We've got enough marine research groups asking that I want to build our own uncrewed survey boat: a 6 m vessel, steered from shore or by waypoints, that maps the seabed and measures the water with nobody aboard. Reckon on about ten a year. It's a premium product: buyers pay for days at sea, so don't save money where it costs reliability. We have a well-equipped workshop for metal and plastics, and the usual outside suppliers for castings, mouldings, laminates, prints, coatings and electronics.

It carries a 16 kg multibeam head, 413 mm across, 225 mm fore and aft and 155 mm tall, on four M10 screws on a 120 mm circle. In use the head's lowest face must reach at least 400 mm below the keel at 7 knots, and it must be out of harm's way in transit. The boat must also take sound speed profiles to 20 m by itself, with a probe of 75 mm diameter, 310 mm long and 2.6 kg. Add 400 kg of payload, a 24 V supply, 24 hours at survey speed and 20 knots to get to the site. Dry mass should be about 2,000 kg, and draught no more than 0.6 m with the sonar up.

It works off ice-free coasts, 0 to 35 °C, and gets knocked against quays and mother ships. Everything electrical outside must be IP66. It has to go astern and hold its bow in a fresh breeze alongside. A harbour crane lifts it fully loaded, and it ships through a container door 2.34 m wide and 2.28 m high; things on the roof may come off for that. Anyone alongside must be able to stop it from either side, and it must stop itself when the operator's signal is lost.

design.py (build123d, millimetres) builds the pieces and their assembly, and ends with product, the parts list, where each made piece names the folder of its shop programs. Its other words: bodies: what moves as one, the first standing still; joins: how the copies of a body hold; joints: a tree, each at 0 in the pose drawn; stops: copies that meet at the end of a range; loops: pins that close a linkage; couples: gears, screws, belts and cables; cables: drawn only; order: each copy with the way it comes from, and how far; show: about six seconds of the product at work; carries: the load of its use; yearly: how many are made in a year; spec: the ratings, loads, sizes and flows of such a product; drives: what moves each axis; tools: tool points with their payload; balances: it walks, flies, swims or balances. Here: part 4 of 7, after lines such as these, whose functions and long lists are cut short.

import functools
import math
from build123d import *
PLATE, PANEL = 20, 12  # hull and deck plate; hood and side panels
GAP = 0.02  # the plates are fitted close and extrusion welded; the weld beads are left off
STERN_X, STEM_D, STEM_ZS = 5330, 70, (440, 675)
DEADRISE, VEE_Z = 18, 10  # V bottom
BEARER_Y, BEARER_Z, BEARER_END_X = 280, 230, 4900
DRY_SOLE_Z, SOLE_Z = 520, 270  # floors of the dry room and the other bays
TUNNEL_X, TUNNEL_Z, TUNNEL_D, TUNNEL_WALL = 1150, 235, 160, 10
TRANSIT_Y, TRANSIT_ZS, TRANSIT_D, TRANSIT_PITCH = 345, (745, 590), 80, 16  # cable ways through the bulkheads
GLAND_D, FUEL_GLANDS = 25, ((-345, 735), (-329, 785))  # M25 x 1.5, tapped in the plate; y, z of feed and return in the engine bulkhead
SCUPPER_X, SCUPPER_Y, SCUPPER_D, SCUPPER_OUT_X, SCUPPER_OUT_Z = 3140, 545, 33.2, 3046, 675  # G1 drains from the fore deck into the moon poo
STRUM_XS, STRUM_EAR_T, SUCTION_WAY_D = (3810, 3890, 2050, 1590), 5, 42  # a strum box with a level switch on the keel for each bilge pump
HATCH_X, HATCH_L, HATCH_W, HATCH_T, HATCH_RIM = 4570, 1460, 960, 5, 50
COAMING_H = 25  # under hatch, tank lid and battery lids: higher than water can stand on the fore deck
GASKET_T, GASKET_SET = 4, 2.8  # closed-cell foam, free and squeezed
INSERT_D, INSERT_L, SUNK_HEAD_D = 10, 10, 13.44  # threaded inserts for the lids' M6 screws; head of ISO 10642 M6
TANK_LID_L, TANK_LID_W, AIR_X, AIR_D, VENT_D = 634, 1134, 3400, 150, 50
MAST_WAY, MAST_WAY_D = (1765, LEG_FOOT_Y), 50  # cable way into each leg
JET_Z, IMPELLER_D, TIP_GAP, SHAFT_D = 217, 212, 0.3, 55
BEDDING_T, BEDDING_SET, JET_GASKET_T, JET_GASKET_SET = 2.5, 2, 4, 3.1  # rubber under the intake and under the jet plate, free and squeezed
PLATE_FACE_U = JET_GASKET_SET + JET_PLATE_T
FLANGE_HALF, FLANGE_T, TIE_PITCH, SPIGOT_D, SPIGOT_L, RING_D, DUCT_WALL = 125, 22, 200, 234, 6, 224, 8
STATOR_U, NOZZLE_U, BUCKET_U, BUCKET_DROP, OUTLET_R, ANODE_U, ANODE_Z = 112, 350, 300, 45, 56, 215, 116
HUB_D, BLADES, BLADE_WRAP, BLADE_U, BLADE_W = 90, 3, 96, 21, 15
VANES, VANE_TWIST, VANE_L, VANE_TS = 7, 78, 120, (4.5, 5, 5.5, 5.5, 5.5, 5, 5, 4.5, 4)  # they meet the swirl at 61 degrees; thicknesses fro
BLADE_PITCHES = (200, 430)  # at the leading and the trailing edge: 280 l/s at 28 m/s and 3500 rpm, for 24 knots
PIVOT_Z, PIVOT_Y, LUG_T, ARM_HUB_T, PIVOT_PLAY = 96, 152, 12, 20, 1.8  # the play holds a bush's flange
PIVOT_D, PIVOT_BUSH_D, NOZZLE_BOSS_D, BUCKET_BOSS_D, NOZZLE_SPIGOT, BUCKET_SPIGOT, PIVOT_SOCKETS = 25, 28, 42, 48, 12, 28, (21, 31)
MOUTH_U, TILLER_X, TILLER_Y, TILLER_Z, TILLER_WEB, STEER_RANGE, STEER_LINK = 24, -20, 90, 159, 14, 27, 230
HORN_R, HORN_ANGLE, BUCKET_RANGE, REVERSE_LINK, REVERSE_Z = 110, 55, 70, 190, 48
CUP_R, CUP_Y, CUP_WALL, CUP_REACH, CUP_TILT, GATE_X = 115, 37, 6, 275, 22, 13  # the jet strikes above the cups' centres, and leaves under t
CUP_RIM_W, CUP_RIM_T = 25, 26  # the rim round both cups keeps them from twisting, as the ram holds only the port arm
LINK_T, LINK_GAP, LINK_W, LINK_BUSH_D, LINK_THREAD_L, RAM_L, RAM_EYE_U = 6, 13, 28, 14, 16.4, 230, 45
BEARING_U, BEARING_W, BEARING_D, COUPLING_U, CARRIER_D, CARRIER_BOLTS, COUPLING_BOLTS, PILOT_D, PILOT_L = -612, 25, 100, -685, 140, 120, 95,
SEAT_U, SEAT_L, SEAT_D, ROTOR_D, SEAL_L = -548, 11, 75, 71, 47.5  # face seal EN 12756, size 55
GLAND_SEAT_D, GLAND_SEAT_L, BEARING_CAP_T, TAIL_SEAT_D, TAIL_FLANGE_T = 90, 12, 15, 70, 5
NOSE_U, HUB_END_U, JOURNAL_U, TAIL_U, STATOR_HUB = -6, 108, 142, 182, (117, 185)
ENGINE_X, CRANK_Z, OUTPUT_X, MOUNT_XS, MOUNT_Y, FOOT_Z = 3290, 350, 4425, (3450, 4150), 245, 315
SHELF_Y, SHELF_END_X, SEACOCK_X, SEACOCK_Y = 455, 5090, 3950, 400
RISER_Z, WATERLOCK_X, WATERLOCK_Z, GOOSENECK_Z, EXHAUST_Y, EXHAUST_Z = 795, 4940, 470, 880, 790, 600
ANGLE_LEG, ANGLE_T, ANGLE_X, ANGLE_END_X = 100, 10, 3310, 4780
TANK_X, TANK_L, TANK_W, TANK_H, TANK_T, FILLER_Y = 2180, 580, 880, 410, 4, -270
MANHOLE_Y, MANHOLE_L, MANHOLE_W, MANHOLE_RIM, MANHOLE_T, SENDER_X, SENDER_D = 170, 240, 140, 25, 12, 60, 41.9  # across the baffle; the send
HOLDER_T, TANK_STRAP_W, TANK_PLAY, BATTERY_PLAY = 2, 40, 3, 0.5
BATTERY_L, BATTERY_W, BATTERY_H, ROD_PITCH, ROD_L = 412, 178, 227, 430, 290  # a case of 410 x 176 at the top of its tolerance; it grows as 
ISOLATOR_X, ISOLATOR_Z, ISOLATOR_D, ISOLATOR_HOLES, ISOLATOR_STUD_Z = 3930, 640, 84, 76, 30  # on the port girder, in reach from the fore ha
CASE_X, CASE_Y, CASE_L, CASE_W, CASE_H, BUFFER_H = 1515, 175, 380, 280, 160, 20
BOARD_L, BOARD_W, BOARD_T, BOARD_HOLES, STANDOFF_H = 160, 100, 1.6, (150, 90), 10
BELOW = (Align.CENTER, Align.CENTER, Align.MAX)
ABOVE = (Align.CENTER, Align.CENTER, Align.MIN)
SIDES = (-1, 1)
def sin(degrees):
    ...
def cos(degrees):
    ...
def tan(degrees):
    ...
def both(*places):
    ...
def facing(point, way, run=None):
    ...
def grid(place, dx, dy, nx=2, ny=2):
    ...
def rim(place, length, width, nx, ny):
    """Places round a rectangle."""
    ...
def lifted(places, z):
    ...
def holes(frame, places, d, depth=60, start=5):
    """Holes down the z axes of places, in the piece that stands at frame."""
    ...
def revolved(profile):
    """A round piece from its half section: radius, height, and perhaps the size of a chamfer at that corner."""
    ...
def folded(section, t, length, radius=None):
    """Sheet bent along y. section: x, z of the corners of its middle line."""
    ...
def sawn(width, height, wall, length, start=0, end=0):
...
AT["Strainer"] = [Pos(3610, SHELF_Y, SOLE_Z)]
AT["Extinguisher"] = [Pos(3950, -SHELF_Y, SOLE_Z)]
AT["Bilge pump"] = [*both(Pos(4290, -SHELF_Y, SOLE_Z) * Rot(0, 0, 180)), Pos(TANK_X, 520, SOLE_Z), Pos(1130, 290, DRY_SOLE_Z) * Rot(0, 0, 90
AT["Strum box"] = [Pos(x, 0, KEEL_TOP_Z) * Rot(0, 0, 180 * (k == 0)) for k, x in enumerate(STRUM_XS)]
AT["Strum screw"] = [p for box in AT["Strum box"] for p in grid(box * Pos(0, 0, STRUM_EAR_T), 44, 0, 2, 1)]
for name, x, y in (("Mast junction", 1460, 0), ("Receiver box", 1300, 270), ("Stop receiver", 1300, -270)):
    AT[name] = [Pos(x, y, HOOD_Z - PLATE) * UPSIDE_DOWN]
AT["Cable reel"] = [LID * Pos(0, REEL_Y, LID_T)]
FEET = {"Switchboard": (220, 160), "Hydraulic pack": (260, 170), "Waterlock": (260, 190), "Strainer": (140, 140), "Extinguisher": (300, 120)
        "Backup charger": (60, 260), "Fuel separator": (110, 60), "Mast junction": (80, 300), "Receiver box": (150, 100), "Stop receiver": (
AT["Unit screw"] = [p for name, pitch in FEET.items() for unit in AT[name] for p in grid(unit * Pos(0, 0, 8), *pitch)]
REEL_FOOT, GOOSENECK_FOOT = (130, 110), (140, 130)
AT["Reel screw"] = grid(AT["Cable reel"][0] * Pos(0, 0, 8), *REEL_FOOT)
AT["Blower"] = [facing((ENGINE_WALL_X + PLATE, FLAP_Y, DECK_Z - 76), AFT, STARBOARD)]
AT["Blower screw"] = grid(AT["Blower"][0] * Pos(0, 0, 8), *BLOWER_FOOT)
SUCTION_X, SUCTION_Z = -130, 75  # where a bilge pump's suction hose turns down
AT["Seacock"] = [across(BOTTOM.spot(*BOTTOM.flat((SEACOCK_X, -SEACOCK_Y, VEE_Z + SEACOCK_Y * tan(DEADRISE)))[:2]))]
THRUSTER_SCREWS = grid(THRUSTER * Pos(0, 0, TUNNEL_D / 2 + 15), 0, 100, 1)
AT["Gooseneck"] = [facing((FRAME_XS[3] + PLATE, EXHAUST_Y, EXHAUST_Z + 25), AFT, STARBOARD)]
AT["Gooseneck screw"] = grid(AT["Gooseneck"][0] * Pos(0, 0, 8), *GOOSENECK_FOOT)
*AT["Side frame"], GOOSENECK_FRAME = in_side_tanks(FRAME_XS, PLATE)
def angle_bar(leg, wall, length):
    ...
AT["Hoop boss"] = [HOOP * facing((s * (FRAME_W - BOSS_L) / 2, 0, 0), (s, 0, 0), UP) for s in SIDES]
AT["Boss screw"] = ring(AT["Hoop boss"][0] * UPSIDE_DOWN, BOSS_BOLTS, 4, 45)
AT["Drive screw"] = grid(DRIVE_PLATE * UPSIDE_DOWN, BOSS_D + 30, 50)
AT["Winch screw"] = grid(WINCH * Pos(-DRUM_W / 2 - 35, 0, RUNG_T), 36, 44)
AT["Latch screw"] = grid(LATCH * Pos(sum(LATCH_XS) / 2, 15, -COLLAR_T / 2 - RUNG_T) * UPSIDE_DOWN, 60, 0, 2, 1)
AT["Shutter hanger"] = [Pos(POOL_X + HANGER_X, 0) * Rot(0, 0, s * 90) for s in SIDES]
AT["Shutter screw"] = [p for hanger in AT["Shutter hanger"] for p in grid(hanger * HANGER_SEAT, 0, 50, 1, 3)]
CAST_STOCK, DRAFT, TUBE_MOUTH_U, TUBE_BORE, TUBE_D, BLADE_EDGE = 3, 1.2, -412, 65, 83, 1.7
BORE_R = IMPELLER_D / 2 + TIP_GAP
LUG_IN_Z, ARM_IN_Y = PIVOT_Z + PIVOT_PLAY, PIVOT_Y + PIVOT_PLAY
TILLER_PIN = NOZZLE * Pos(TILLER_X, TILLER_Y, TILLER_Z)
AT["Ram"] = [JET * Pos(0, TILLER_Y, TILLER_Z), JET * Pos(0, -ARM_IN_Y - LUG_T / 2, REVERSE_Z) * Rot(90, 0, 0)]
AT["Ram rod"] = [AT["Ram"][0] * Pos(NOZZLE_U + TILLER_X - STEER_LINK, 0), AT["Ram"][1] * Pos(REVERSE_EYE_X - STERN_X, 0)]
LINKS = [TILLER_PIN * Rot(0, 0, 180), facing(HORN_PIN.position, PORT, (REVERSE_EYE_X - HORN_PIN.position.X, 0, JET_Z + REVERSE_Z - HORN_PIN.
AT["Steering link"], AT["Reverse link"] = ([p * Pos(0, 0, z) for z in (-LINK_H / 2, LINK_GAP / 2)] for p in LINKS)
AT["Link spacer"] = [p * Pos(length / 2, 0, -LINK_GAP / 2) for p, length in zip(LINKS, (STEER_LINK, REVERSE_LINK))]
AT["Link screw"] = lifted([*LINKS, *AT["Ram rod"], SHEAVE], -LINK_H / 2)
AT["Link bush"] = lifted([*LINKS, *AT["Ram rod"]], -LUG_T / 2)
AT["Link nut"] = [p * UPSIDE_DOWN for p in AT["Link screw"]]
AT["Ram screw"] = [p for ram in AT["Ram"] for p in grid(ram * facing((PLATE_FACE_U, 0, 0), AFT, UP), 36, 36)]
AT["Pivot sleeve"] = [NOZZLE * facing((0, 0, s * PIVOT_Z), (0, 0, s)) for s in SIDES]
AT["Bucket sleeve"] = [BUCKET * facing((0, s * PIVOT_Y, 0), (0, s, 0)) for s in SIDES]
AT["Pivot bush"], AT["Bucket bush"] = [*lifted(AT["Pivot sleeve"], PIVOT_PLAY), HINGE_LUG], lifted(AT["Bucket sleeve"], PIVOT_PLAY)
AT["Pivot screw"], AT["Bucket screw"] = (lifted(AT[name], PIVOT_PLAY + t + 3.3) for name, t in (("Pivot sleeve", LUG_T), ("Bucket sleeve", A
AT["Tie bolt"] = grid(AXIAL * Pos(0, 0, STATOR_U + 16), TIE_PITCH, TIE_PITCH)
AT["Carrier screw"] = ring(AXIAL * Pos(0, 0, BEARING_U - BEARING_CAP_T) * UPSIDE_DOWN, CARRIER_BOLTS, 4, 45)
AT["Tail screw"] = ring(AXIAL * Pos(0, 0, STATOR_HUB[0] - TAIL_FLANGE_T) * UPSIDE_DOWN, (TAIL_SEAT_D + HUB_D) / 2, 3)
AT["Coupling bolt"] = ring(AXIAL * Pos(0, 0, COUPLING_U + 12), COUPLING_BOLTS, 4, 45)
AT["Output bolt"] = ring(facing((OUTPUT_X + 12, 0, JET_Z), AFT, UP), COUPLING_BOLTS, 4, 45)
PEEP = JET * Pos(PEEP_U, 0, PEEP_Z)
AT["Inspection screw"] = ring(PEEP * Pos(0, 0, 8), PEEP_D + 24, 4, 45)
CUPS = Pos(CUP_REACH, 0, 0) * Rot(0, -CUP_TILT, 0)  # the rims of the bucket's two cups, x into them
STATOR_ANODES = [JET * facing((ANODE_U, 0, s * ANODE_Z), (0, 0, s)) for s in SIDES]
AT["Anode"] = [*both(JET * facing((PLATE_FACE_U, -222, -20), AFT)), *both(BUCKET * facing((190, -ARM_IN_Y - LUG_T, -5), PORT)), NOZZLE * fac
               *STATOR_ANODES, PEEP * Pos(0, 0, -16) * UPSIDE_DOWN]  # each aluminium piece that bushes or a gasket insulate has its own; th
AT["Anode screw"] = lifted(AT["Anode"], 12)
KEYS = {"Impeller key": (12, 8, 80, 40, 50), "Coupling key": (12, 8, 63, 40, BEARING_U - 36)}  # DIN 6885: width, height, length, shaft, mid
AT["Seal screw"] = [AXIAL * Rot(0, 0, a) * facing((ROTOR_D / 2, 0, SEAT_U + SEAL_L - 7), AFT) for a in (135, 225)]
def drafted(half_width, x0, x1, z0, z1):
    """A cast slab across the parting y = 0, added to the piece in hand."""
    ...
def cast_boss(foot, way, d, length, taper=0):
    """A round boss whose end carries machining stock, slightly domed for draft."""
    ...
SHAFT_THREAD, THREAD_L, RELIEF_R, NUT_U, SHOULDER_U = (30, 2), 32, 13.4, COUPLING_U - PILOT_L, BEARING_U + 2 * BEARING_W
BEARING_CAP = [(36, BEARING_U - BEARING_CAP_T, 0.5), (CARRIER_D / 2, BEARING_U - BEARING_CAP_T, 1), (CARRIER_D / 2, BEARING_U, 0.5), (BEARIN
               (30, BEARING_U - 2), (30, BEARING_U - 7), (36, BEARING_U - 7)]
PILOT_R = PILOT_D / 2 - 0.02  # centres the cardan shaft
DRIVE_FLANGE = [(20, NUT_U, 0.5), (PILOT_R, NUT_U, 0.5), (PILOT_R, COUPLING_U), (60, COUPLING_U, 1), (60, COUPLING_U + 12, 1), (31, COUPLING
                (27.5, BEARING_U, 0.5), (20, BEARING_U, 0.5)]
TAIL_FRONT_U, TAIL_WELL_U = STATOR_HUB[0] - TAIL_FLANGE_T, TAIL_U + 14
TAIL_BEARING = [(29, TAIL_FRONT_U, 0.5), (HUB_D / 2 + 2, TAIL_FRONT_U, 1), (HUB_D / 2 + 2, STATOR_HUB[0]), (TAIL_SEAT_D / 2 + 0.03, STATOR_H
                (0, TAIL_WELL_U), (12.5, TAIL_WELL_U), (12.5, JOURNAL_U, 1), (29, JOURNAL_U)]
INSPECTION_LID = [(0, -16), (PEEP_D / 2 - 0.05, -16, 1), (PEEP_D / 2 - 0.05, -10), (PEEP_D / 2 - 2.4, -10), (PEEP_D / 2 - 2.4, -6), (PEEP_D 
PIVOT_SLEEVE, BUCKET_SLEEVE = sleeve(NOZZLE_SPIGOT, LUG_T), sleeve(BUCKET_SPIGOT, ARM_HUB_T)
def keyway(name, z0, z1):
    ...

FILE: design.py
def make_seal_seat():
    return plain_ring(SHAFT_D + 2, SEAT_D, SEAT_L)  # it grips by its own O-ring, and the rotor's spring keeps it on its shoulder


def make_seal_rotor():
    """The sprung ring, which two set screws drive and the sea cools."""
    with BuildPart() as ring:
        add(revolved([(SHAFT_D / 2 + 1, SEAT_L), (32, SEAT_L), (32, SEAT_L + 3), (ROTOR_D / 2, SEAT_L + 3), (ROTOR_D / 2, SEAL_L), (SHAFT_D / 2, SEAL_L), (SHAFT_D / 2, SEAT_L + 8), (SHAFT_D / 2 + 1, SEAT_L + 8)]))
        holes(AXIAL * Pos(0, 0, SEAT_U), AT["Seal screw"], 6, 10)
    return ring.part


def make_bearing_cap():
    with BuildPart() as cap:
        add(revolved(BEARING_CAP))
        holes(AXIAL, AT["Carrier screw"], 11)
    return cap.part


def make_drive_flange():
    with BuildPart() as flange:
        add(revolved(DRIVE_FLANGE))
        keyway("Coupling key", NUT_U, BEARING_U)
        holes(AXIAL, AT["Coupling bolt"], 11)
    return flange.part


def make_tail_bearing():
    with BuildPart() as bearing:
        add(revolved(TAIL_BEARING))
        holes(AXIAL, AT["Tail screw"], 5.5, TAIL_FLANGE_T + 1)
        barrel((0, 0, TAIL_WELL_U - 5), (HUB_D, 0, TAIL_WELL_U - 5), 6, mode=Mode.SUBTRACT)  # lets water through the bush
    return bearing.part


def make_pivot_sleeve():
    return revolved(PIVOT_SLEEVE)


def make_bucket_sleeve():
    return revolved(BUCKET_SLEEVE)


def make_inspection_lid():
    with BuildPart() as lid:
        add(revolved(INSPECTION_LID))
        holes(PEEP, AT["Inspection screw"], 9)
        holes(PEEP, AT["Anode"][-1:], 8, 14)
    return lid.part


def blade_stations(count=8):
    """Turn and height along a blade, whose pitch rises evenly."""
    lead, trail = BLADE_PITCHES
    return [(BLADE_WRAP * t, BLADE_U + (lead + (trail - lead) * t / 2) * t * BLADE_WRAP / 360) for t in (k / count for k in range(count + 1))]


def spoke(place, root, tip, width, tip_width=None):
    """A blade's or vane's section, square to the axis."""
    end = (tip_width or width) / 2
    return place * Wire.make_polygon([(root, -width / 2), (tip, -end), (tip, end), (root, width / 2)])


def impeller_blank(stock):
    """The impeller with stock on its tips, ends and bore."""
    root, tip, stations = HUB_D / 2 - 12, IMPELLER_D / 2 + 4, blade_stations()
    with BuildPart() as blade:
        add(Solid.make_loft([spoke(Rot(0, 0, turn) * Pos(0, 0, z), root, tip, BLADE_W) for turn, z in stations]))
        for s, (turn, z), pitch in zip(SIDES, (stations[0], stations[-1]), BLADE_PITCHES):
            with Locations(Rot(0, 0, turn) * Pos(tip / 2, s * (BLADE_W - BLADE_EDGE * math.pi * IMPELLER_D / pitch), z)):
                Box(2 * tip, BLADE_W, BLADE_W, mode=Mode.SUBTRACT)  # blunts the leading and the trailing edge
    with BuildPart() as impeller:
        add(revolved([(0, NOSE_U - stock), (31, NOSE_U - stock), (31, NOSE_U + 10), (HUB_D / 2, BLADE_U - 2), (HUB_D / 2, HUB_END_U + stock), (0, HUB_END_U + stock)]))
        with PolarLocations(0, BLADES):
            add(blade.part)
        Cylinder(IMPELLER_D / 2 + stock, 4 * HUB_END_U, mode=Mode.INTERSECT)
        Cylinder(KEYS["Impeller key"][3] / 2 - 2 * stock, 4 * HUB_END_U, mode=Mode.SUBTRACT)
    return impeller.part


def make_impeller():
    with BuildPart() as impeller:
        add(impeller_blank(0))
        keyway("Impeller key", NOSE_U, HUB_END_U)
    return impeller.part


STATOR_END_U = NOZZLE_U + MOUTH_U - 2


def bowl(wall, start, end, crown=0):
    """The stator's passage, or the casting round it."""
    with BuildPart() as piece:
        with BuildSketch():
            with BuildLine():
                neck, waist = (STATOR_U + 50, BORE_R + wall), (NOZZLE_U - 20, OUTLET_R + wall)
                Spline(neck, waist, tangents=((1, 0), (1, 0)))
                Polyline(waist, (end, waist[1]), (end + crown, 0), (start, 0), (start, neck[1]), neck)
            make_face()
        revolve(axis=Axis.X)
    return piece.part.rotate(Axis.X, 45)


@functools.cache
def stator_body():
    with BuildPart() as body:
        add(bowl(DUCT_WALL, STATOR_U + 5, STATOR_END_U - 1, 2))
        drafted(FLANGE_HALF, STATOR_U - 2 * CAST_STOCK, STATOR_U + 20, -FLANGE_HALF - 2, FLANGE_HALF + 2)
        for s in SIDES:
            cast_boss((NOZZLE_U, 0, s * 40), (0, 0, s), NOZZLE_BOSS_D, PIVOT_Z - 40)
            cast_boss((BUCKET_U, 0, -BUCKET_DROP), (0, s, 0), BUCKET_BOSS_D, PIVOT_Y, 1.5)
            cast_boss((ANODE_U, 0, s * 70), (0, 0, s), 30, ANODE_Z - 70)
        drafted(FLANGE_HALF - 3, STATOR_U + 10, BUCKET_U, -BUCKET_DROP - 7, 7 - BUCKET_DROP)  # ribs that tie the bucket's pivots to the flange
    return body.part


def vane():
    """Meets the impeller's swirl with a blunt nose, and leaves straight."""
    root, tip, sections = TAIL_SEAT_D / 2 + 3, BORE_R + 10, []
    station = lambda left: Rot(0, 90, 0) * Rot(0, 0, VANE_TWIST * left**2) * Pos(0, 0, STATOR_U + 10 + VANE_L * (1 - left))
    slope = lambda left: 2 * math.radians(VANE_TWIST) * left / VANE_L
    for k, t in enumerate(VANE_TS):
        left = 1 - k / (len(VANE_TS) - 1)
        sections.append(spoke(station(left), root, tip, *(t * math.hypot(1, r * slope(left)) for r in (root, tip))))
    nose = 1 - 3 / VANE_L
    return Solid.make_loft(sections).split(Plane(station(nose) * Rot(math.degrees(math.atan(slope(nose) * (root + tip) / 2)), 0, 0)))


@functools.cache
def stator_core():
    """The water's way between the vanes, with the core's prints."""
    blade = vane()
    with BuildPart() as core:
        add(bowl(0, STATOR_U - 45, STATOR_END_U + 40))
        with BuildPart(mode=Mode.SUBTRACT):
            barrel((STATOR_HUB[0] - CAST_STOCK, 0, 0), (STATOR_HUB[1], 0, 0), HUB_D)
            add([blade.rotate(Axis.X, 360 * k / VANES + 12) for k in range(VANES)])
            barrel((STATOR_U - 10, 0, 0), (STATOR_HUB[1], 0, 0), TAIL_SEAT_D - 2 * CAST_STOCK, mode=Mode.SUBTRACT)
    return core.part


def make_stator():
    with BuildPart() as stator:
        add(stator_body())
        add(stator_core(), mode=Mode.SUBTRACT)
        split(bisect_by=Plane.YZ.offset(STATOR_U))
        with BuildSketch(Plane.YZ.offset(STATOR_U)):
            Circle(SPIGOT_D / 2)
            Circle(HUB_D / 2 + 5, mode=Mode.SUBTRACT)
        extrude(amount=SPIGOT_L, mode=Mode.SUBTRACT)
        barrel((STATOR_U, 0, 0), (STATOR_HUB[0], 0, 0), HUB_D + 8, mode=Mode.SUBTRACT)
        barrel((STATOR_U, 0, 0), (STATOR_HUB[1] + 1, 0, 0), TAIL_SEAT_D, mode=Mode.SUBTRACT)
        holes(JET, AT["Pivot sleeve"] + AT["Bucket sleeve"] + STATOR_ANODES, BUCKET_BOSS_D + 4, 0, 8)
        holes(JET, STATOR_ANODES, 8, 13)
        for name, spigot, socket in zip(("Pivot sleeve", "Bucket sleeve"), (NOZZLE_SPIGOT, BUCKET_SPIGOT), PIVOT_SOCKETS):
            holes(JET, AT[name], PIVOT_D, spigot)
            holes(JET, AT[name], 10, spigot + socket)
        with Locations(*(JET.inverse() * seat * UPSIDE_DOWN for seat in lifted(AT["Bucket sleeve"], -BUCKET_SPIGOT))):
            Cone(PIVOT_D / 2 - 0.15, 0, (PIVOT_D / 2 - 0.15) / tan(59), align=ABOVE, mode=Mode.SUBTRACT)  # the drill's point
        holes(JET, AT["Tie bolt"], 20, 0, 6)
        holes(JET, AT["Tie bolt"], 11, 20)
        holes(JET, lifted(AT["Tail screw"], -TAIL_FLANGE_T), 5, 15)
    return stator.part


NOZZLE_BORE = [(80, MOUTH_U), (OUTLET_R + 3, 70), (OUTLET_R + 3, 115)]


def nozzle_blank():
    along = Rot(0, 90, 0)
    with BuildPart() as nozzle:
        add(along * revolved([(0, MOUTH_U), *((r + 7, u) for r, u in NOZZLE_BORE), (0, NOZZLE_BORE[-1][1])]))
        for s in SIDES:
            with BuildSketch(Plane.XY.offset(s * LUG_IN_Z)):
                Circle(23)
                Polygon((0, -23), (MOUTH_U, -26), (MOUTH_U, 26), (0, 23), align=None)
            extrude(amount=s * LUG_T)
        with BuildSketch(Plane.XZ):
            Polygon((MOUTH_U, -LUG_IN_Z - LUG_T), (MOUTH_U + 10, -LUG_IN_Z - LUG_T), (58, -62), (58, 62), (MOUTH_U + 10, LUG_IN_Z + LUG_T), (MOUTH_U, LUG_IN_Z + LUG_T), align=None)
        extrude(amount=26, both=True)
        top = TILLER_Z + LUG_T / 2
        tiller = [(TILLER_Y + 16, top - 36), (TILLER_Y + 16, top), (TILLER_Y - 16, top), (24, LUG_IN_Z + LUG_T), (20, LUG_IN_Z + LUG_T)]
        for foot, reach in (([(20, LUG_IN_Z), (50, LUG_IN_Z)], -MOUTH_U - 2), ([(20, 40), (72, 40)], TILLER_WEB)):  # the tiller, and its web down to the cone
            with BuildSketch(Plane.YZ.offset(MOUTH_U)):
                Polygon(*foot, *tiller, align=None)
            extrude(amount=reach)
        with BuildSketch(Plane.XY.offset(top)):
            with Locations((TILLER_X, TILLER_Y)):
                Circle(16)
                Rectangle(-TILLER_X, 32, align=(Align.MIN, Align.CENTER))
        extrude(amount=-LUG_T)  # the eye between the link's straps
        add(along * revolved([(0, MOUTH_U), *NOZZLE_BORE, (0, NOZZLE_BORE[-1][1])]), mode=Mode.SUBTRACT)
    return nozzle.part

def make_nozzle():
    with BuildPart() as nozzle:
        add(nozzle_blank())
        holes(NOZZLE, lifted(AT["Pivot bush"][:2], LUG_T), PIVOT_BUSH_D, LUG_T + 1, 1)
        holes(NOZZLE, lifted([TILLER_PIN], LUG_T / 2), LINK_BUSH_D, LUG_T + 1)
        holes(NOZZLE, AT["Anode"][4:5], 8, 14)
    return nozzle.part


def cups(radius):
    """Two half balls side by side, behind the rim's plane."""
    with BuildPart() as pair:
        with Locations(*(Pos(0, s * CUP_Y, 0) for s in SIDES)):
            Sphere(radius)
        split(bisect_by=Plane.YZ)
    return pair.part.moved(CUPS)


def bucket_blank():
    horn = Vector(HORN_R * cos(HORN_ANGLE), HORN_R * sin(HORN_ANGLE))
    rim_at = lambda x, z: ((CUPS * Pos(x, 0, z)).position.X, (CUPS * Pos(x, 0, z)).position.Z)
    pad = rim_at(0, -48), rim_at(26, -30), rim_at(26, 30), rim_at(0, 48)
    with BuildPart() as bucket:
        add(cups(CUP_R + CUP_WALL))
        for s in SIDES:
            with BuildSketch(Plane.XZ.offset(s * ARM_IN_Y)):
                Circle(30)
                Polygon((0, -30), *pad, (0, 30), align=None)
                if s > 0:
                    with Locations(horn):
                        Circle(18)
                    Polygon((-24, 18), (60, 0), (190, 30), horn + Vector(9, 15.5), horn + Vector(-13, 12), align=None)
            extrude(amount=s * LUG_T)
            barrel((0, -s * ARM_IN_Y, 0), (0, -s * (ARM_IN_Y + ARM_HUB_T), 0), 48)
            with BuildSketch(Plane.XZ.offset(s * ARM_IN_Y)):
                Polygon(*pad, align=None)
            extrude(amount=-s * 14)
        with BuildSketch(Plane(CUPS * Plane.YZ.location)):
            SlotCenterToCenter(2 * CUP_Y, 2 * (CUP_R + CUP_RIM_W))
            Rectangle(2 * (ARM_IN_Y + ARM_HUB_T), 4 * CUP_R, mode=Mode.INTERSECT)  # the casting is fed through the starboard flat
        extrude(amount=CUP_RIM_T)
        add(cups(CUP_R), mode=Mode.SUBTRACT)
    return bucket.part


def make_bucket():
    with BuildPart() as bucket:
        add(bucket_blank())
        holes(BUCKET, lifted(AT["Bucket bush"], ARM_HUB_T), PIVOT_BUSH_D, ARM_HUB_T + 1)
        holes(BUCKET, lifted(LINKS[1:], LUG_T / 2), LINK_BUSH_D, LUG_T + 1)
        holes(BUCKET, AT["Anode"][2:4], 8, LUG_T + 1)
    return bucket.part


def link(length):
    """One of a link's two straps."""
    with BuildPart() as bar:
        with BuildSketch():
            with Locations((length / 2, 0)):
                SlotCenterToCenter(length, LINK_W)
        extrude(amount=LINK_T)
        holes(HERE, [Pos(x, 0, LINK_T) for x in (0, length)], 12)
    return bar.part


def make_steering_link():
    return link(STEER_LINK)


def make_reverse_link():
    return link(REVERSE_LINK)


SPACER_D = 18


def make_link_spacer():
    return sawn(SPACER_D, 0, 0, LINK_GAP)


def make_ram():
    with BuildPart() as unit:
        block(-30, 0, -25, 25, -25, 25)
        barrel((-RAM_L, 0, 0), (-30, 0, 0), 42)
        barrel((0, 0, 0), (PLATE_FACE_U + 4, 0, 0), 28)
        for x in (-45, 25 - RAM_L):
            barrel((x, 0, 0), (x, 0, 32), 16)  # oil ports
        barrel((20 - RAM_L, 0, 0), (30, 0, 0), 16, mode=Mode.SUBTRACT)
        holes(AT["Ram"][0], AT["Ram screw"][:4], 6, 30)
    return unit.part


def make_ram_rod():
    with BuildPart() as rod:
        barrel((20 - RAM_L - RAM_EYE_U, 0, 0), (-18, 0, 0), 15.9)
        barrel((0, 0, -LUG_T / 2), (0, 0, LUG_T / 2), 25)
        block(-19, 0, -7, 7, -LUG_T / 2, LUG_T / 2)
        barrel((0, 0, -LUG_T), (0, 0, LUG_T), LINK_BUSH_D, mode=Mode.SUBTRACT)
    return rod.part


# Engine room and dry room

ANGLES = [facing((x, s * (BEARER_Y + PLATE + ANGLE_T), BEARER_Z + ANGLE_T), (-s, 0, 0), DOWN) for s, x in zip(SIDES, (ANGLE_X, ANGLE_END_X))]
CAP_TOP_Z = BEARER_Z + ANGLE_T
AT["Engine mount"] = both(*(Pos(x, -MOUNT_Y, CAP_TOP_Z) for x in MOUNT_XS))
AT["Mount bolt"] = [p for mount in AT["Engine mount"] for p in grid(mount * Pos(0, 0, 6), 140, 0, 2, 1)]
GUARD, GUARD_T = Pos(4575, 0, CAP_TOP_Z) * Rot(0, 0, 90), 2
GUARD_SECTION = [(s * y, z) for s, y, z in ((-1, 265, 1), (-1, 190, 1), (-1, 90, 90), (1, 90, 90), (1, 190, 1), (1, 265, 1))]
AT["Guard screw"] = grid(GUARD * Pos(0, 0, GUARD_T), 2 * MOUNT_Y, 200)
AT["Case screw"] = lifted(AT["Shock mount"], BUFFER_H + 4)
CASE_WALL = 4
BOARD = CASES[0] * Pos(70, -50, CASE_WALL + 6 + STANDOFF_H)
COMPUTER = CASES[0] * Pos(-105, 0, CASE_WALL + 6)
AT["Standoff"] = grid(BOARD * Pos(0, 0, -STANDOFF_H), *BOARD_HOLES)
AT["Board screw"] = lifted(AT["Standoff"], STANDOFF_H + BOARD_T)
AT["Computer screw"] = grid(COMPUTER * Pos(0, 0, 3), 90, 215)
AT["Case lid screw"] = grid(CASES[0] * Pos(0, 0, CASE_H), CASE_L - 20, CASE_W - 20)
CASE_GLANDS = [CASES[0] * facing((CASE_L / 2, y, 105), AFT) for y in (-90, -30, 30, 90)]


def bearer_cap(place):
    with BuildPart() as bar:
        add(angle_bar(ANGLE_LEG, ANGLE_T, ANGLE_END_X - ANGLE_X))
        holes(place, AT["Cap bolt"] + AT["Mount bolt"], 11, 20)
        holes(place, AT["Guard screw"], 6, 20)
    return bar.part


def make_bearer_cap_port():
    return bearer_cap(ANGLES[0])


def make_bearer_cap_starboard():
    return bearer_cap(ANGLES[1])


def make_engine_mount():
    with BuildPart() as mount:
        block(-90, 90, -33, 33, 0, 6)
        add(revolved([(0, 5), (33, 5), (30, 48), (22, 52), (0, 52)]))
        barrel((0, 0, 50), (0, 0, FOOT_Z - CAP_TOP_Z + 45), 16)
        hexagon(HEXAGON[16][0], FOOT_Z - CAP_TOP_Z - HEXAGON[16][2], FOOT_Z - CAP_TOP_Z)  # the jacking nut, by which the engine is lined up
        holes(AT["Engine mount"][0], AT["Mount bolt"][:2], 11)
    return mount.part


RISER_END, EXHAUST_BEND = Vector(ENGINE_X + 960, 340, RISER_Z - 55), Vector(WATERLOCK_X - 300, SHELF_Y, WATERLOCK_Z)
TURBO, RISER_D = ((590, 200, CRANK_Z + 270), (800, 200, CRANK_Z + 270), 120, 10), 108


def make_engine():
    """Four-cylinder marine turbodiesel with its drop gearbox, from the crankshaft's nose on the centre line."""
    z = CRANK_Z
    with BuildPart() as unit:
        block(90, 720, -165, 165, z - 70, z + 270, 25)  # block
        block(140, 700, -125, 125, z - 215, z - 40, 30)  # sump
        block(90, 720, -120, 120, z + 240, z + 370, 15)  # head
        block(110, 700, -95, 95, z + 340, z + 430, 30)  # cam cover
        barrel((690, 0, z), (830, 0, z), 410, 15)  # flywheel housing
        block(800, 1090, -125, 125, JET_Z - 95, z + 120, 40)  # gearbox with clutch
        barrel((1060, 0, JET_Z), (OUTPUT_X - ENGINE_X - 30, 0, JET_Z), 110)
        barrel((110, 195, z + 290), (610, 195, z + 290), 170, 20)  # heat exchanger
        barrel((170, -175, z + 320), (660, -175, z + 320), 130, 20)  # charge air cooler
        barrel(*TURBO)
        barrel((40, -215, z + 130), (230, -215, z + 130), 150, 15)  # 24 V alternator
        barrel((520, -190, z + 20), (720, -190, z + 20), 95, 8)  # starter
        for x in (330, 440):
            barrel((x, -195, z + 70), (x, -195, z + 230), 92, 12)  # oil and fuel filters
        barrel((40, 185, z + 90), (150, 185, z + 90), 100, 10)  # seawater pump
        for y, rise, d in ((0, 0, 170), (0, 230, 120), (-215, 130, 70), (185, 90, 110)):
            barrel((20, y, z + rise), (100, y, z + rise), d / 2)
            barrel((0, y, z + rise), (30, y, z + rise), d, 3)  # belt pulleys
        for x in MOUNT_XS:
            block(x - ENGINE_X - 35, x - ENGINE_X + 35, -MOUNT_Y - 35, MOUNT_Y + 35, FOOT_Z, FOOT_Z + 20)
        with BuildSketch(Plane.XY.offset(FOOT_Z)):
            with Locations(*((x - ENGINE_X, s * MOUNT_Y) for x in MOUNT_XS for s in SIDES)):
                SlotCenterToCenter(10, 17.5)
        extrude(amount=20, mode=Mode.SUBTRACT)
        barrel((1050, 0, JET_Z), (1200, 0, JET_Z), 50, mode=Mode.SUBTRACT)
    return unit.part


def make_exhaust_riser():
    """Double-walled from the turbocharger on. All the engine's seawater runs through the jacket, which stays under 70 C, and joins the gas past the crest."""
    end, fall = RISER_END - Vector(ENGINE_X, 0, 0), (EXHAUST_BEND - RISER_END).normalized()
    crest, foot = end + fall * ((RISER_Z - end.Z) / fall.Z), Vector(TURBO[1]) - Vector(50, 0, 0)
    with BuildPart() as unit:
        barrel(foot, crest, RISER_D)
        barrel(crest, end - fall * 45, RISER_D)
        barrel(crest, end, 90)
        with Locations(crest):
            Sphere(RISER_D / 2 + 2)
        barrel((610, 235, CRANK_Z + 345), (805, 235, CRANK_Z + 345), 32)  # seawater from the heat exchanger
        barrel(*TURBO, mode=Mode.SUBTRACT)
    return unit.part


OUTPUT = facing((OUTPUT_X, 0, JET_Z), AFT, UP)
COUPLING_L = STERN_X + COUPLING_U - OUTPUT_X


def make_engine_output():
    with BuildPart() as flange:
        add(revolved([(0, -85), (24.95, -85), (24.95, -16), (60, -16, 1), (60, 0, 1), (PILOT_R, 0), (PILOT_R, PILOT_L, 0.5), (0, PILOT_L)]))
        holes(OUTPUT, AT["Output bolt"], 10, 30)
    return flange.part


def make_coupling():
    """A cardan shaft with two plunging joints, which lets the engine move on its mounts."""
    end, pilot = COUPLING_L, PILOT_L + 0.5
    with BuildPart() as unit:
        add(revolved([(0, pilot), (PILOT_D / 2, pilot), (PILOT_D / 2, 0, 0.5), (60, 0, 1), (60, 12, 1), (36, 12), (36, 50), (54, 50, 3), (54, 86, 3), (34, 86), (18, 104), (18, end - 96), (34, end - 78),
                      (60, end - 78, 3), (60, end, 1), (PILOT_D / 2, end, 0.5), (PILOT_D / 2, end - pilot), (29, end - pilot), (29, end - 40), (0, end - 40)]))
        holes(OUTPUT, AT["Output bolt"], 11, 14)
        holes(OUTPUT, AT["Coupling bolt"], 10, 30)
    return unit.part


def make_guard():
    with BuildPart() as guard:
        add(folded(GUARD_SECTION, GUARD_T, 260))
        holes(GUARD, AT["Guard screw"], 6.6, 5)
    return guard.part


TANK_BEND = 6
TANK_SECTION = [(s * (TANK_W - TANK_T) / 2, z) for s, z in ((-1, TANK_H - TANK_T), (-1, TANK_T / 2), (1, TANK_T / 2), (1, TANK_H - TANK_T))]
NECK_D, NECK_WALL, NECK_L, NECK = 50, 3, 170 + COAMING_H, TANK * Pos(0, FILLER_Y, TANK_H)  # it passes the lid, which lifts off over it
PICKUP_D, PICKUP_WALL, PICKUP_L, RETURN_L = 12, 1.5, TANK_H + 20, 50  # the return ends just under the top, and can't siphon
TANK_TOP, FUEL_TAPS = TANK * Pos(0, 0, TANK_H - TANK_T), [TANK * Pos(230, y, TANK_H) for y in (-150, -230)]  # feed and return
MANHOLE = TANK * Pos(0, MANHOLE_Y, TANK_H)  # the tank is cleaned and pumped dry through it
MANHOLE_LID = MANHOLE * Pos(0, 0, MANHOLE_T + BEDDING_SET)
AT["Manhole screw"] = rim(MANHOLE_LID * Pos(0, 0, HATCH_T), MANHOLE_L + MANHOLE_RIM, MANHOLE_W + MANHOLE_RIM, 5, 3)
AT["Fuel sender"] = [MANHOLE_LID * Pos(SENDER_X, 0, HATCH_T)]
SENDER_L = TANK_H


def make_tank_shell():
    return folded(TANK_SECTION, TANK_T, TANK_L, TANK_BEND)


def tank_wall(baffle):
    with BuildPart() as plate:
        with BuildSketch() as outline:
            Rectangle(TANK_W - 2 * (TANK_T + GAP), TANK_H - 2 * TANK_T - GAP, align=(Align.CENTER, Align.MAX))
            chamfer(outline.vertices(), 70) if baffle else fillet(outline.vertices().group_by(Axis.Y)[0], TANK_BEND)
        extrude(amount=TANK_T)
    return plate.part


def make_tank_end():
    return tank_wall(False)


def make_tank_baffle():
    return tank_wall(True)


def make_tank_top():
    with BuildPart() as plate:
        Box(TANK_L, TANK_W, TANK_T, align=ABOVE)
        holes(TANK_TOP, [NECK], NECK_D - 2 * NECK_WALL)
        holes(TANK_TOP, FUEL_TAPS, PICKUP_D + 0.4)
        with BuildSketch():
            with Locations((0, MANHOLE_Y)):
                RectangleRounded(MANHOLE_L, MANHOLE_W, 20)
        extrude(amount=TANK_T, mode=Mode.SUBTRACT)
    return plate.part


def manhole_plate(t, screw_d, lid=False):
    """The manhole's frame, gasket or lid."""
    with BuildPart() as plate:
        with BuildSketch():
            RectangleRounded(MANHOLE_L + 2 * MANHOLE_RIM, MANHOLE_W + 2 * MANHOLE_RIM, 12)
            if lid:
                with Locations((SENDER_X, 0)):
                    Circle(SENDER_D / 2 + 0.3, mode=Mode.SUBTRACT)
            else:
                RectangleRounded(MANHOLE_L, MANHOLE_W, 20, mode=Mode.SUBTRACT)
        extrude(amount=t)
        holes(MANHOLE, AT["Manhole screw"], screw_d)
    return plate.part


def make_manhole_frame():
    return manhole_plate(MANHOLE_T, 6)


def make_manhole_gasket():
    return manhole_plate(BEDDING_T, 6.6)


def make_manhole_lid():
    return manhole_plate(HATCH_T, 6.6, True)


def make_fuel_sender():
    with BuildPart() as unit:
        add(revolved([(0, -SENDER_L), (7, -SENDER_L), (7, -20), (SENDER_D / 2, -20, 1), (SENDER_D / 2, 0), (30, 0), (30, 22, 4), (0, 22)]))
        barrel((0, 0, -90), (0, 0, -60), 34, 4)  # float
    return unit.part


SEPARATOR_H, SEPARATOR_PORT_X = 340, 28


def make_fuel_separator():
    with BuildPart() as unit:
        foot_plate(*FEET["Fuel separator"])
        barrel((0, 0, 4), (0, 0, 70), 40)  # stand with the drain cock
        barrel((0, 0, 60), (0, 0, SEPARATOR_H - 20), 96, 8)
        for s in SIDES:
            barrel((s * SEPARATOR_PORT_X, 0, SEPARATOR_H - 25), (s * SEPARATOR_PORT_X, 0, SEPARATOR_H), 10)
    return unit.part


def make_tank_neck():
    return sawn(NECK_D, 0, NECK_WALL, NECK_L)


def make_fuel_pickup():
    return sawn(PICKUP_D, 0, PICKUP_WALL, PICKUP_L)


def make_fuel_return():
    return sawn(PICKUP_D, 0, PICKUP_WALL, RETURN_L)


def make_fuel_valve():
    with BuildPart() as valve:
        hexagon(19, -20, 0)  # compression fitting
        block(-16, 16, -14, 14, 0, 26, 2)
        barrel((0, 0, 13), (-40, 0, 13), 10)
        barrel((0, 0, 20), (0, 0, 66), 32, 3)  # coil
        barrel((0, 0, -20), (0, 0, 0), PICKUP_D, mode=Mode.SUBTRACT)
    return valve.part


TANK_STRAP = [(s * (TANK_W / 2 + y), z + HOLDER_T / 2) for s in SIDES for y, z in ((42, 0), (2 * HOLDER_T, 0), (2 * HOLDER_T, TANK_H + GASKET_SET))[::-s]]


def make_tank_strap():
    with BuildPart() as strap:
        add(folded(TANK_STRAP, HOLDER_T, TANK_STRAP_W))
        holes(AT["Tank strap"][0], AT["Tank screw"][:2], 9, 5)
    return strap.part


def make_tank_pad():
    with BuildPart() as pad:
        Box(TANK_W - 20, TANK_STRAP_W, GASKET_T, align=ABOVE)
    return pad.part


def make_battery_bar():
    """Drawn down on a battery of any height by two wing nuts."""
    with BuildPart() as bar:
        with BuildSketch():
            RectangleRounded(ROD_PITCH + 24, 40, 8)
        extrude(amount=PLATE)
        holes(HERE, grid(Pos(0, 0, PLATE), ROD_PITCH, 0, 2, 1), 9)
    return bar.part


POLE_X, POLE_Y, POLE_H, FUSE_H = 165, 55, 18, 44
PLUS, MINUS = SIDES  # a battery's ends along its own x
POLE_D = {PLUS: 19.5, MINUS: 17.9}  # EN 50342


def make_battery():
    with BuildPart() as unit:
        block(-BATTERY_L / 2, BATTERY_L / 2, -BATTERY_W / 2, BATTERY_W / 2, 0, BATTERY_H, 4)
        for end, d in POLE_D.items():
            barrel((end * POLE_X, POLE_Y, BATTERY_H - 5), (end * POLE_X, POLE_Y, BATTERY_H + POLE_H), d)
    return unit.part


def pole_fuse():
    with BuildPart() as unit:
        block(-18, 18, -16, 16, 1, FUSE_H, 3)
        barrel((0, 0, 0), (0, 0, POLE_H), POLE_D[PLUS], mode=Mode.SUBTRACT)
    return unit.part


def make_starter_isolator():
    with BuildPart() as unit:
        half = ISOLATOR_HOLES / 2 + 11
        block(-half, half, -half, half, 0, 8)
        barrel((0, 0, 4), (0, 0, 50), ISOLATOR_D, 4)
        block(-32, 32, -7, 7, 45, 73, 4)  # knob
        holes(AT["Starter isolator"][0], AT["Isolator screw"], 6.6)
    return unit.part


def foot_plate(length, width):
    """The plate by which a bought unit is screwed down, added to the piece in hand."""
    block(-length / 2 - 12, length / 2 + 12, -width / 2 - 12, width / 2 + 12, 0, 8)
    holes(HERE, grid(Pos(0, 0, 8), length, width), 9, 10)


def make_switchboard():
    with BuildPart() as unit:
        foot_plate(*FEET["Switchboard"])
        block(-95, 95, -90, 90, 4, 130, 6)
        barrel((0, 0, 120), (0, 0, 160), 60, 8)  # battery switch
    return unit.part


CHARGER_H = 110


def make_backup_charger():
    with BuildPart() as unit:
        foot_plate(*FEET["Backup charger"])
        block(-25, 35, -115, 115, 4, CHARGER_H, 3)
        for y in range(-100, 101, 20):
            block(-40, -24, y - 2, y + 2, 4, CHARGER_H - 5)  # fins
    return unit.part


def make_hydraulic_pack():
    with BuildPart() as unit:
        foot_plate(*FEET["Hydraulic pack"])
        block(-40, 40, -65, 65, 4, 190, 3)  # pump and valve block
        barrel((-115, 0, 75), (-25, 0, 75), 120, 10)  # motor
        barrel((15, 0, 80), (135, 0, 80), 124, 20)  # oil tank
        for y in (-35, 35):
            barrel((-75, y, 166), (75, y, 166), 36, 3)  # proportional valves
        block(-110, -35, -15, 15, 150, 200)
        barrel((-95, 0, 195), (-95, 0, 315), 105, 40)  # accumulator
        block(-110, -60, 50, 95, 40, 100, 3)  # the motor's contactor
    return unit.part


def make_waterlock():
    z = WATERLOCK_Z - SOLE_Z
    with BuildPart() as unit:
        foot_plate(*FEET["Waterlock"])
        barrel((0, 0, 4), (0, 0, z + 75), 214, 25)
        barrel((0, 0, z), (-160, 0, z), 90)
        barrel((0, 0, z), (0, 160, z), 90)
    return unit.part


GOOSENECK_R = 75
GOOSENECK_IN, GOOSENECK_OUT = Vector(WATERLOCK_X, EXHAUST_Y - 110, WATERLOCK_Z), Vector(WATERLOCK_X + 2 * GOOSENECK_R + 100, EXHAUST_Y, EXHAUST_Z)


def make_gooseneck():
    """In its own frame y is up and z aft."""
    start, end = ((AT["Gooseneck"][0].inverse() * Pos(p)).position for p in (GOOSENECK_IN, GOOSENECK_OUT))
    crown, legs = start.Y + GOOSENECK_Z - GOOSENECK_R - WATERLOCK_Z, (start.Z, start.Z + 2 * GOOSENECK_R)
    with BuildPart() as unit:
        with BuildSketch(Plane.ZX.offset(crown)):
            with Locations((legs[0], 0)):
                Circle(48)
        revolve(axis=Axis((0, crown, legs[0] + GOOSENECK_R), AFT), revolution_arc=180)
        for z, spigot in zip(legs, (start, end)):
            barrel((0, spigot.Y - 50, z), (0, crown, z), 96)
            barrel((0, spigot.Y, z), spigot, 90)
        foot_plate(*GOOSENECK_FOOT)
        block(-15, 15, -60, 60, 4, legs[0])
    return unit.part


def make_strainer():
    with BuildPart() as unit:
        foot_plate(*FEET["Strainer"])
        barrel((0, 0, 4), (0, 0, 240), 140, 12)
        barrel((-105, 0, 170), (105, 0, 170), 32)
    return unit.part


def make_extinguisher():
    with BuildPart() as unit:
        foot_plate(*FEET["Extinguisher"])
        barrel((-135, 0, 70), (135, 0, 70), 130, 45)
        barrel((120, 0, 70), (190, 0, 70), 30)
    return unit.part


def make_bilge_pump():
    with BuildPart() as unit:
        foot_plate(*FEET["Bilge pump"])
        barrel((0, 0, 4), (0, 0, 130), 84, 14)
        barrel((0, 0, 100), (60, 0, 100), 19)
        barrel((0, 0, SUCTION_Z), (-60, 0, SUCTION_Z), 19)
    return unit.part


STRUM_Y, STRUM_SPIGOT, STRUM_WAY = 62, Vector(0, 85, 11), Vector(0, cos(25), sin(25))


def make_strum_box():
    """Hangs beside the keel by its ear. Its switch starts the pump with the water 80 above the keel's foot, and stops it at 60."""
    with BuildPart() as unit:
        block(-35, 35, -PLATE / 2, 20, 0, STRUM_EAR_T)
        block(-35, 35, PLATE / 2 + 2, STRUM_Y, -32, 15, 3)
        barrel(STRUM_SPIGOT - STRUM_WAY * 40, STRUM_SPIGOT, 19)
        for x in range(-24, 25, 8):
            block(x - 2, x + 2, 20, STRUM_Y, -32, -22, mode=Mode.SUBTRACT)  # slots
        holes(AT["Strum box"][1], AT["Strum screw"][2:4], 6.6)
    return unit.part


BOX_H = 75


def roof_box(name):
    """A sealed box that hangs under the roof."""
    length, width = FEET[name]
    with BuildPart() as unit:
        foot_plate(length, width)
        block(-length / 2 - 10, length / 2 + 10, 15 - width / 2, width / 2 - 15, 4, BOX_H, 3)
    return unit.part

def make_blower():
    with BuildPart() as unit:
        foot_plate(*BLOWER_FOOT)
        block(-30, 30, -25, 25, 4, BLOWER_R)
        barrel((0, -65, BLOWER_R), (0, 98, BLOWER_R), AIR_D + 8)
        barrel((0, -80, BLOWER_R), (0, 100, BLOWER_R), AIR_D, mode=Mode.SUBTRACT)
        barrel((0, -40, BLOWER_R), (0, 40, BLOWER_R), 56)
        block(-3, 3, -20, 20, 10, BLOWER_R + AIR_D / 2 + 2)
    return unit.part


def make_air_intake():
    with BuildPart() as unit:
        foot_plate(*AIR_FOOT)
        block(-100, 100, -96, 96, 0, 102, 6)
        block(-96, 96, -92, 92, 8, 98, mode=Mode.SUBTRACT)
        barrel((0, 0, 4), (0, 0, 55), AIR_D + 6)  # water trap
        barrel((0, 0, -5), (0, 0, 60), AIR_D, mode=Mode.SUBTRACT)
        for z in (8, 36, 64):
            block(90, 105, -70, 70, z, z + 20, mode=Mode.SUBTRACT)
            for s in SIDES:
                block(-75, 75, *sorted((s * 88, s * 100)), z, z + 20, mode=Mode.SUBTRACT)
    return unit.part


def case_ears():
    for s in SIDES:
        block(*sorted((s * (CASE_L / 2 - 10), s * (CASE_L / 2 + 28))), -CASE_W / 2, CASE_W / 2, 0, 4)
    holes(CASES[0], AT["Case screw"][:4], 9, 6)


def make_control_case():
    with BuildPart() as case:
        Box(CASE_L, CASE_W, CASE_H - CASE_WALL, align=ABOVE)
        block(CASE_WALL - CASE_L / 2, CASE_L / 2 - CASE_WALL, CASE_WALL - CASE_W / 2, CASE_W / 2 - CASE_WALL, CASE_WALL + 6, CASE_H, mode=Mode.SUBTRACT)
        with GridLocations(CASE_L - 20, CASE_W - 20, 2, 2):
            Box(16, 16, CASE_H - CASE_WALL, align=ABOVE)
        for gland in CASE_GLANDS:
            with Locations(CASES[0].inverse() * gland):
                Cylinder(26, 16, align=ABOVE)
        case_ears()
        holes(CASES[0], CASE_GLANDS, 42, 10, 20)
        holes(CASES[0], AT["Case lid screw"], 5, 24)
        holes(CASES[0], AT["Standoff"], 3, 8)
        holes(CASES[0], AT["Computer screw"], 4, 11)
    return case.part


def make_case_lid():
    with BuildPart() as lid:
        Box(CASE_L, CASE_W, CASE_WALL, align=BELOW)
        holes(CASES[0] * Pos(0, 0, CASE_H), AT["Case lid screw"], 5.5)
    return lid.part


def make_vehicle_computer():
    with BuildPart() as unit:
        block(-60, 60, -115, 115, 0, 3)
        block(-60, 60, -100, 100, 0, 55)
        for x in range(-55, 60, 10):
            block(x - 1.5, x + 1.5, -100, 100, 50, 70)
        holes(COMPUTER, AT["Computer screw"], 4.5)
    return unit.part


def make_payload_case():
    with BuildPart() as case:
        block(-CASE_L / 2, CASE_L / 2, -CASE_W / 2, CASE_W / 2, 0, CASE_H, 3)
        case_ears()
    return case.part


def make_drive_board():
    with BuildPart() as board:
        with BuildSketch():
            Rectangle(BOARD_L, BOARD_W)
            with GridLocations(*BOARD_HOLES, 2, 2):
                Circle(1.6, mode=Mode.SUBTRACT)
        extrude(amount=BOARD_T)
    return board.part


def make_standoff():
    with BuildPart() as post:
        with BuildSketch():
            RegularPolygon(2.75, 6, major_radius=False)
        extrude(amount=STANDOFF_H)
        Cylinder(1.5, 6, align=BELOW)
        holes(HERE, [Pos(0, 0, STANDOFF_H)], 3, 7)
    return post.part


def make_shock_mount():
    with BuildPart() as mount:
        Cylinder(15, BUFFER_H, align=ABOVE)
        Cylinder(4, 18, align=BELOW)
        holes(HERE, [Pos(0, 0, BUFFER_H)], 8, 11)
    return mount.part


TUNNEL_R = TUNNEL_D / 2 - TUNNEL_WALL
LEG_FOOT, LEG_GASKET_T, LEG_GASKET_SET, LEG_THREAD_END = (-25, 25, -66, 66), 2, 1.5, 43  # the leg's foot; its gasket, free and squeezed; its holes are blind


def make_thruster_motor():
    with BuildPart() as unit:
        top = TUNNEL_D / 2
        block(-40, 40, -68, 68, top - 14, top + 15)
        barrel((0, -80, 0), (0, 80, 0), TUNNEL_D, mode=Mode.SUBTRACT)
        barrel((0, 0, top + 10), (0, 0, top + 95), 60)
        barrel((0, 0, top + 85), (0, 0, top + 330), 130, 10)
        block(55, 105, -45, 45, top + 225, top + 320, 5)  # reversing contactor
        barrel((0, 0, TUNNEL_R - 14), (0, 0, top + 10), 22)
        holes(THRUSTER, THRUSTER_SCREWS, 9)
    return unit.part


def make_thruster_leg():
    with BuildPart() as leg:
        block(*LEG_FOOT, TUNNEL_R - 24, TUNNEL_R)
        barrel((0, -80, 0), (0, 80, 0), 2 * (TUNNEL_R - LEG_GASKET_SET), mode=Mode.INTERSECT)
        barrel((0, 0, 0), (0, 0, TUNNEL_R - 10), 30)
        barrel((0, -66, 0), (0, 45, 0), 54, 16)
        barrel((0, -70, 0), (0, -30, 0), 14, mode=Mode.SUBTRACT)
        barrel((0, 0, TUNNEL_R - 14), (0, 0, TUNNEL_R + 1), 22, mode=Mode.SUBTRACT)
        holes(THRUSTER, THRUSTER_SCREWS, 8, LEG_THREAD_END)
    return leg.part


def make_thruster_gasket():
    """On the wet side, between the leg's foot and the tunnel, with 11 of land or more round all three holes."""
    with BuildPart() as gasket:
        barrel((0, -80, 0), (0, 80, 0), 2 * TUNNEL_R)
        barrel((0, -80, 0), (0, 80, 0), 2 * (TUNNEL_R - LEG_GASKET_T), mode=Mode.SUBTRACT)
        block(*LEG_FOOT, 0, TUNNEL_D, mode=Mode.INTERSECT)
        barrel((0, 0, 0), (0, 0, TUNNEL_D), 22.5, mode=Mode.SUBTRACT)
        holes(THRUSTER, THRUSTER_SCREWS, 8.5)
    return gasket.part


def make_propeller():
    with BuildPart() as propeller:
        barrel((0, 0, -30), (0, 0, 10), 13.9)
        barrel((0, 0, 1), (0, 0, 45), 40, 8)
        for k in range(5):
            with BuildSketch(Plane(Pos(0, 0, 22) * Rot(0, 0, 72 * k) * Rot(30, 0, 0))):
                with Locations((40, 0)):
                    Ellipse(26, 22)
            extrude(amount=2, both=True)
    return propeller.part


def through_hull(d, shank, bore, flange, height=5):
    """A flanged fitting whose threaded shank passes a plate, along -z."""
    return revolved([(bore / 2, -shank), (d / 2, -shank, 1), (d / 2, 0), (flange / 2, 0), (flange / 2, height, height / 2), (bore / 2, height)])


def make_bilge_outlet():
    return through_hull(26.4, 55, 17, 46)


def make_exhaust_outlet():
    return through_hull(90, 90, 80, 140, 8)


def make_deck_plate():
    return through_hull(80, 32, 0, 125, 16)


def make_fuel_filler():
    return revolved([(NECK_D / 2 - NECK_WALL, 0), (NECK_D / 2, 0), (NECK_D / 2, 30, 2), (0, 30), (0, 12), (NECK_D / 2 - NECK_WALL, 12)])


def make_cable_transit():
    return through_hull(TRANSIT_D - 0.5, 38, 72, 104)


def make_roof_transit():
    return through_hull(MAST_WAY_D, 36, 44, 62)


def make_vent():
    return through_hull(VENT_D, 24, 0, 72, 18)


def make_gland():
    return through_hull(GLAND_D, 15, 13, 34, 12)


def make_scupper():
    return through_hull(SCUPPER_D, 55, 25, 52, 2)


def make_seacock():
    return through_hull(41.9, 60, 30, 74)


SEA_VALVE = facing((AT["Seacock"][0] * Pos(0, 0, -42)).position, (0, -sin(DEADRISE), cos(DEADRISE)), (0, cos(DEADRISE), sin(DEADRISE)))
SEA_LEVER = SEA_VALVE * Pos(0, 0, 45)  # its stem points outboard, and the lever swings aft to shut


def make_sea_valve():
    with BuildPart() as valve:
        add(revolved([(20.95, 0), (26, 0), (26, 22), (33, 30), (33, 60), (18, 70), (16, 70), (16, 90), (13, 90), (13, 22), (20.95, 22)]))
        barrel((28, 0, 45), (46, 0, 45), 22)
        barrel((20, 0, 45), (46, 0, 45), 12, mode=Mode.SUBTRACT)
    return valve.part


def make_sea_lever():
    with BuildPart() as lever:
        barrel((20, 0, 0), (55, 0, 0), 11.9)
        block(50, 55, -10, 10, -10, 105)
    return lever.part


def make_anode():
    return revolved([(4.5, 0), (27, 0), (22, 18, 2), (9, 18), (9, 12), (4.5, 12)])


# Standard parts

SOCKET_HEAD = {3: 5.5, 4: 7, 5: 8.5, 6: 10, 8: 13, 10: 16, 12: 18}
HEXAGON = {8: (13, 5.3, 6.8, 9.5), 10: (16, 6.4, 8.4, 11.4), 12: (18, 7.5, 10.8, 14.4), 16: (24, 10, 14.8, 19.6), 20: (30, 12.5, 18, 24), 30: (46, 18.7, 24, 30)}  # across flats, head, nut, locking nut
SQUEEZE = 0.7  # a rubber plug or grommet is so much larger than its hole
WASHER = {6: (6.4, 12, 1.6), 10: (10.5, 20, 2), 16: (17, 30, 3), "wide 8": (8.4, 24, 2), "wide 10": (10.5, 30, 2.5)}


def hexagon(across_flats, z0, z1, mode=Mode.ADD):
    with BuildSketch(Plane.XY.offset(z0)) as flats:
        RegularPolygon(across_flats / 2, 6, major_radius=False)
    extrude(flats.sketch, amount=z1 - z0, mode=mode)


def socket_screw(d, length):
    with BuildPart() as screw:
        add(revolved([(0, -length), (d / 2, -length, d / 12), (d / 2, 0), (SOCKET_HEAD[d] / 2, 0), (SOCKET_HEAD[d] / 2, d, d / 10), (0, d)]))
        hexagon(0.8 * d, d / 2, d, Mode.SUBTRACT)
    return screw.part


def button_screw(d, length):
    with BuildPart() as screw:
        add(revolved([(0, -length), (d / 2, -length, d / 12), (d / 2, 0), (0.875 * d, 0), (0.875 * d, 0.1 * d), (0.7 * d, 0.36 * d), (0.42 * d, 0.55 * d), (0, 0.55 * d)]))
        hexagon(d * 2 / 3, 0.2 * d, d, Mode.SUBTRACT)
    return screw.part


def sunk_screw(d, length):
    """ISO 10642; its origin is the top of the head."""
    r = SUNK_HEAD_D / 2
    with BuildPart() as screw:
        add(revolved([(0, -length), (d / 2, -length, d / 12), (d / 2, d / 2 - r), (r, 0), (0, 0)]))
        hexagon(d * 2 / 3, -2.5, 0, Mode.SUBTRACT)
    return screw.part


def set_screw(d, length):
    with BuildPart() as screw:
        add(revolved([(0, -length), (d / 2, -length, 1), (d / 2, 0), (0, 0)]))
        hexagon(d / 2, -3, 0, Mode.SUBTRACT)
    return screw.part


def make_hand_screw():
    """M6 x 20 with a folding ring, which is also the lid's handle."""
    return revolved([(0, -20), (3, -20, 0.5), (3, 0), (10, 0), (10, 5, 1), (7, 5), (7, 2), (6, 2), (6, 5), (0, 5)])


def insert(d, outside, length):
    return revolved([(d / 2, -length), (outside / 2, -length, 0.8), (outside / 2, 0), (d / 2, 0)])


def make_insert():
    return insert(6, INSERT_D, INSERT_L)


def make_wing_nut():
    with BuildPart() as nut:
        add(revolved([(0, 0), (8, 0), (6.5, 10), (0, 10)]))
        with BuildSketch(Plane.YZ):
            Polygon((-6, 3), (6, 3), (19, 12), (17, 20), (5, 10), (-5, 10), (-17, 20), (-19, 12), align=None)
        extrude(amount=1.5, both=True)
        Cylinder(4, 20, align=ABOVE, mode=Mode.SUBTRACT)
    return nut.part


def make_battery_rod():
    return revolved([(0, -PLATE + 2), (4, -PLATE + 2, 0.6), (4, ROD_L - PLATE + 2, 0.6), (0, ROD_L - PLATE + 2)])


def hex_bolt(d, length):
    with BuildPart() as bolt:
        Cylinder(d / 2, length, align=BELOW)
        hexagon(HEXAGON[d][0], 0, HEXAGON[d][1])
    return bolt.part
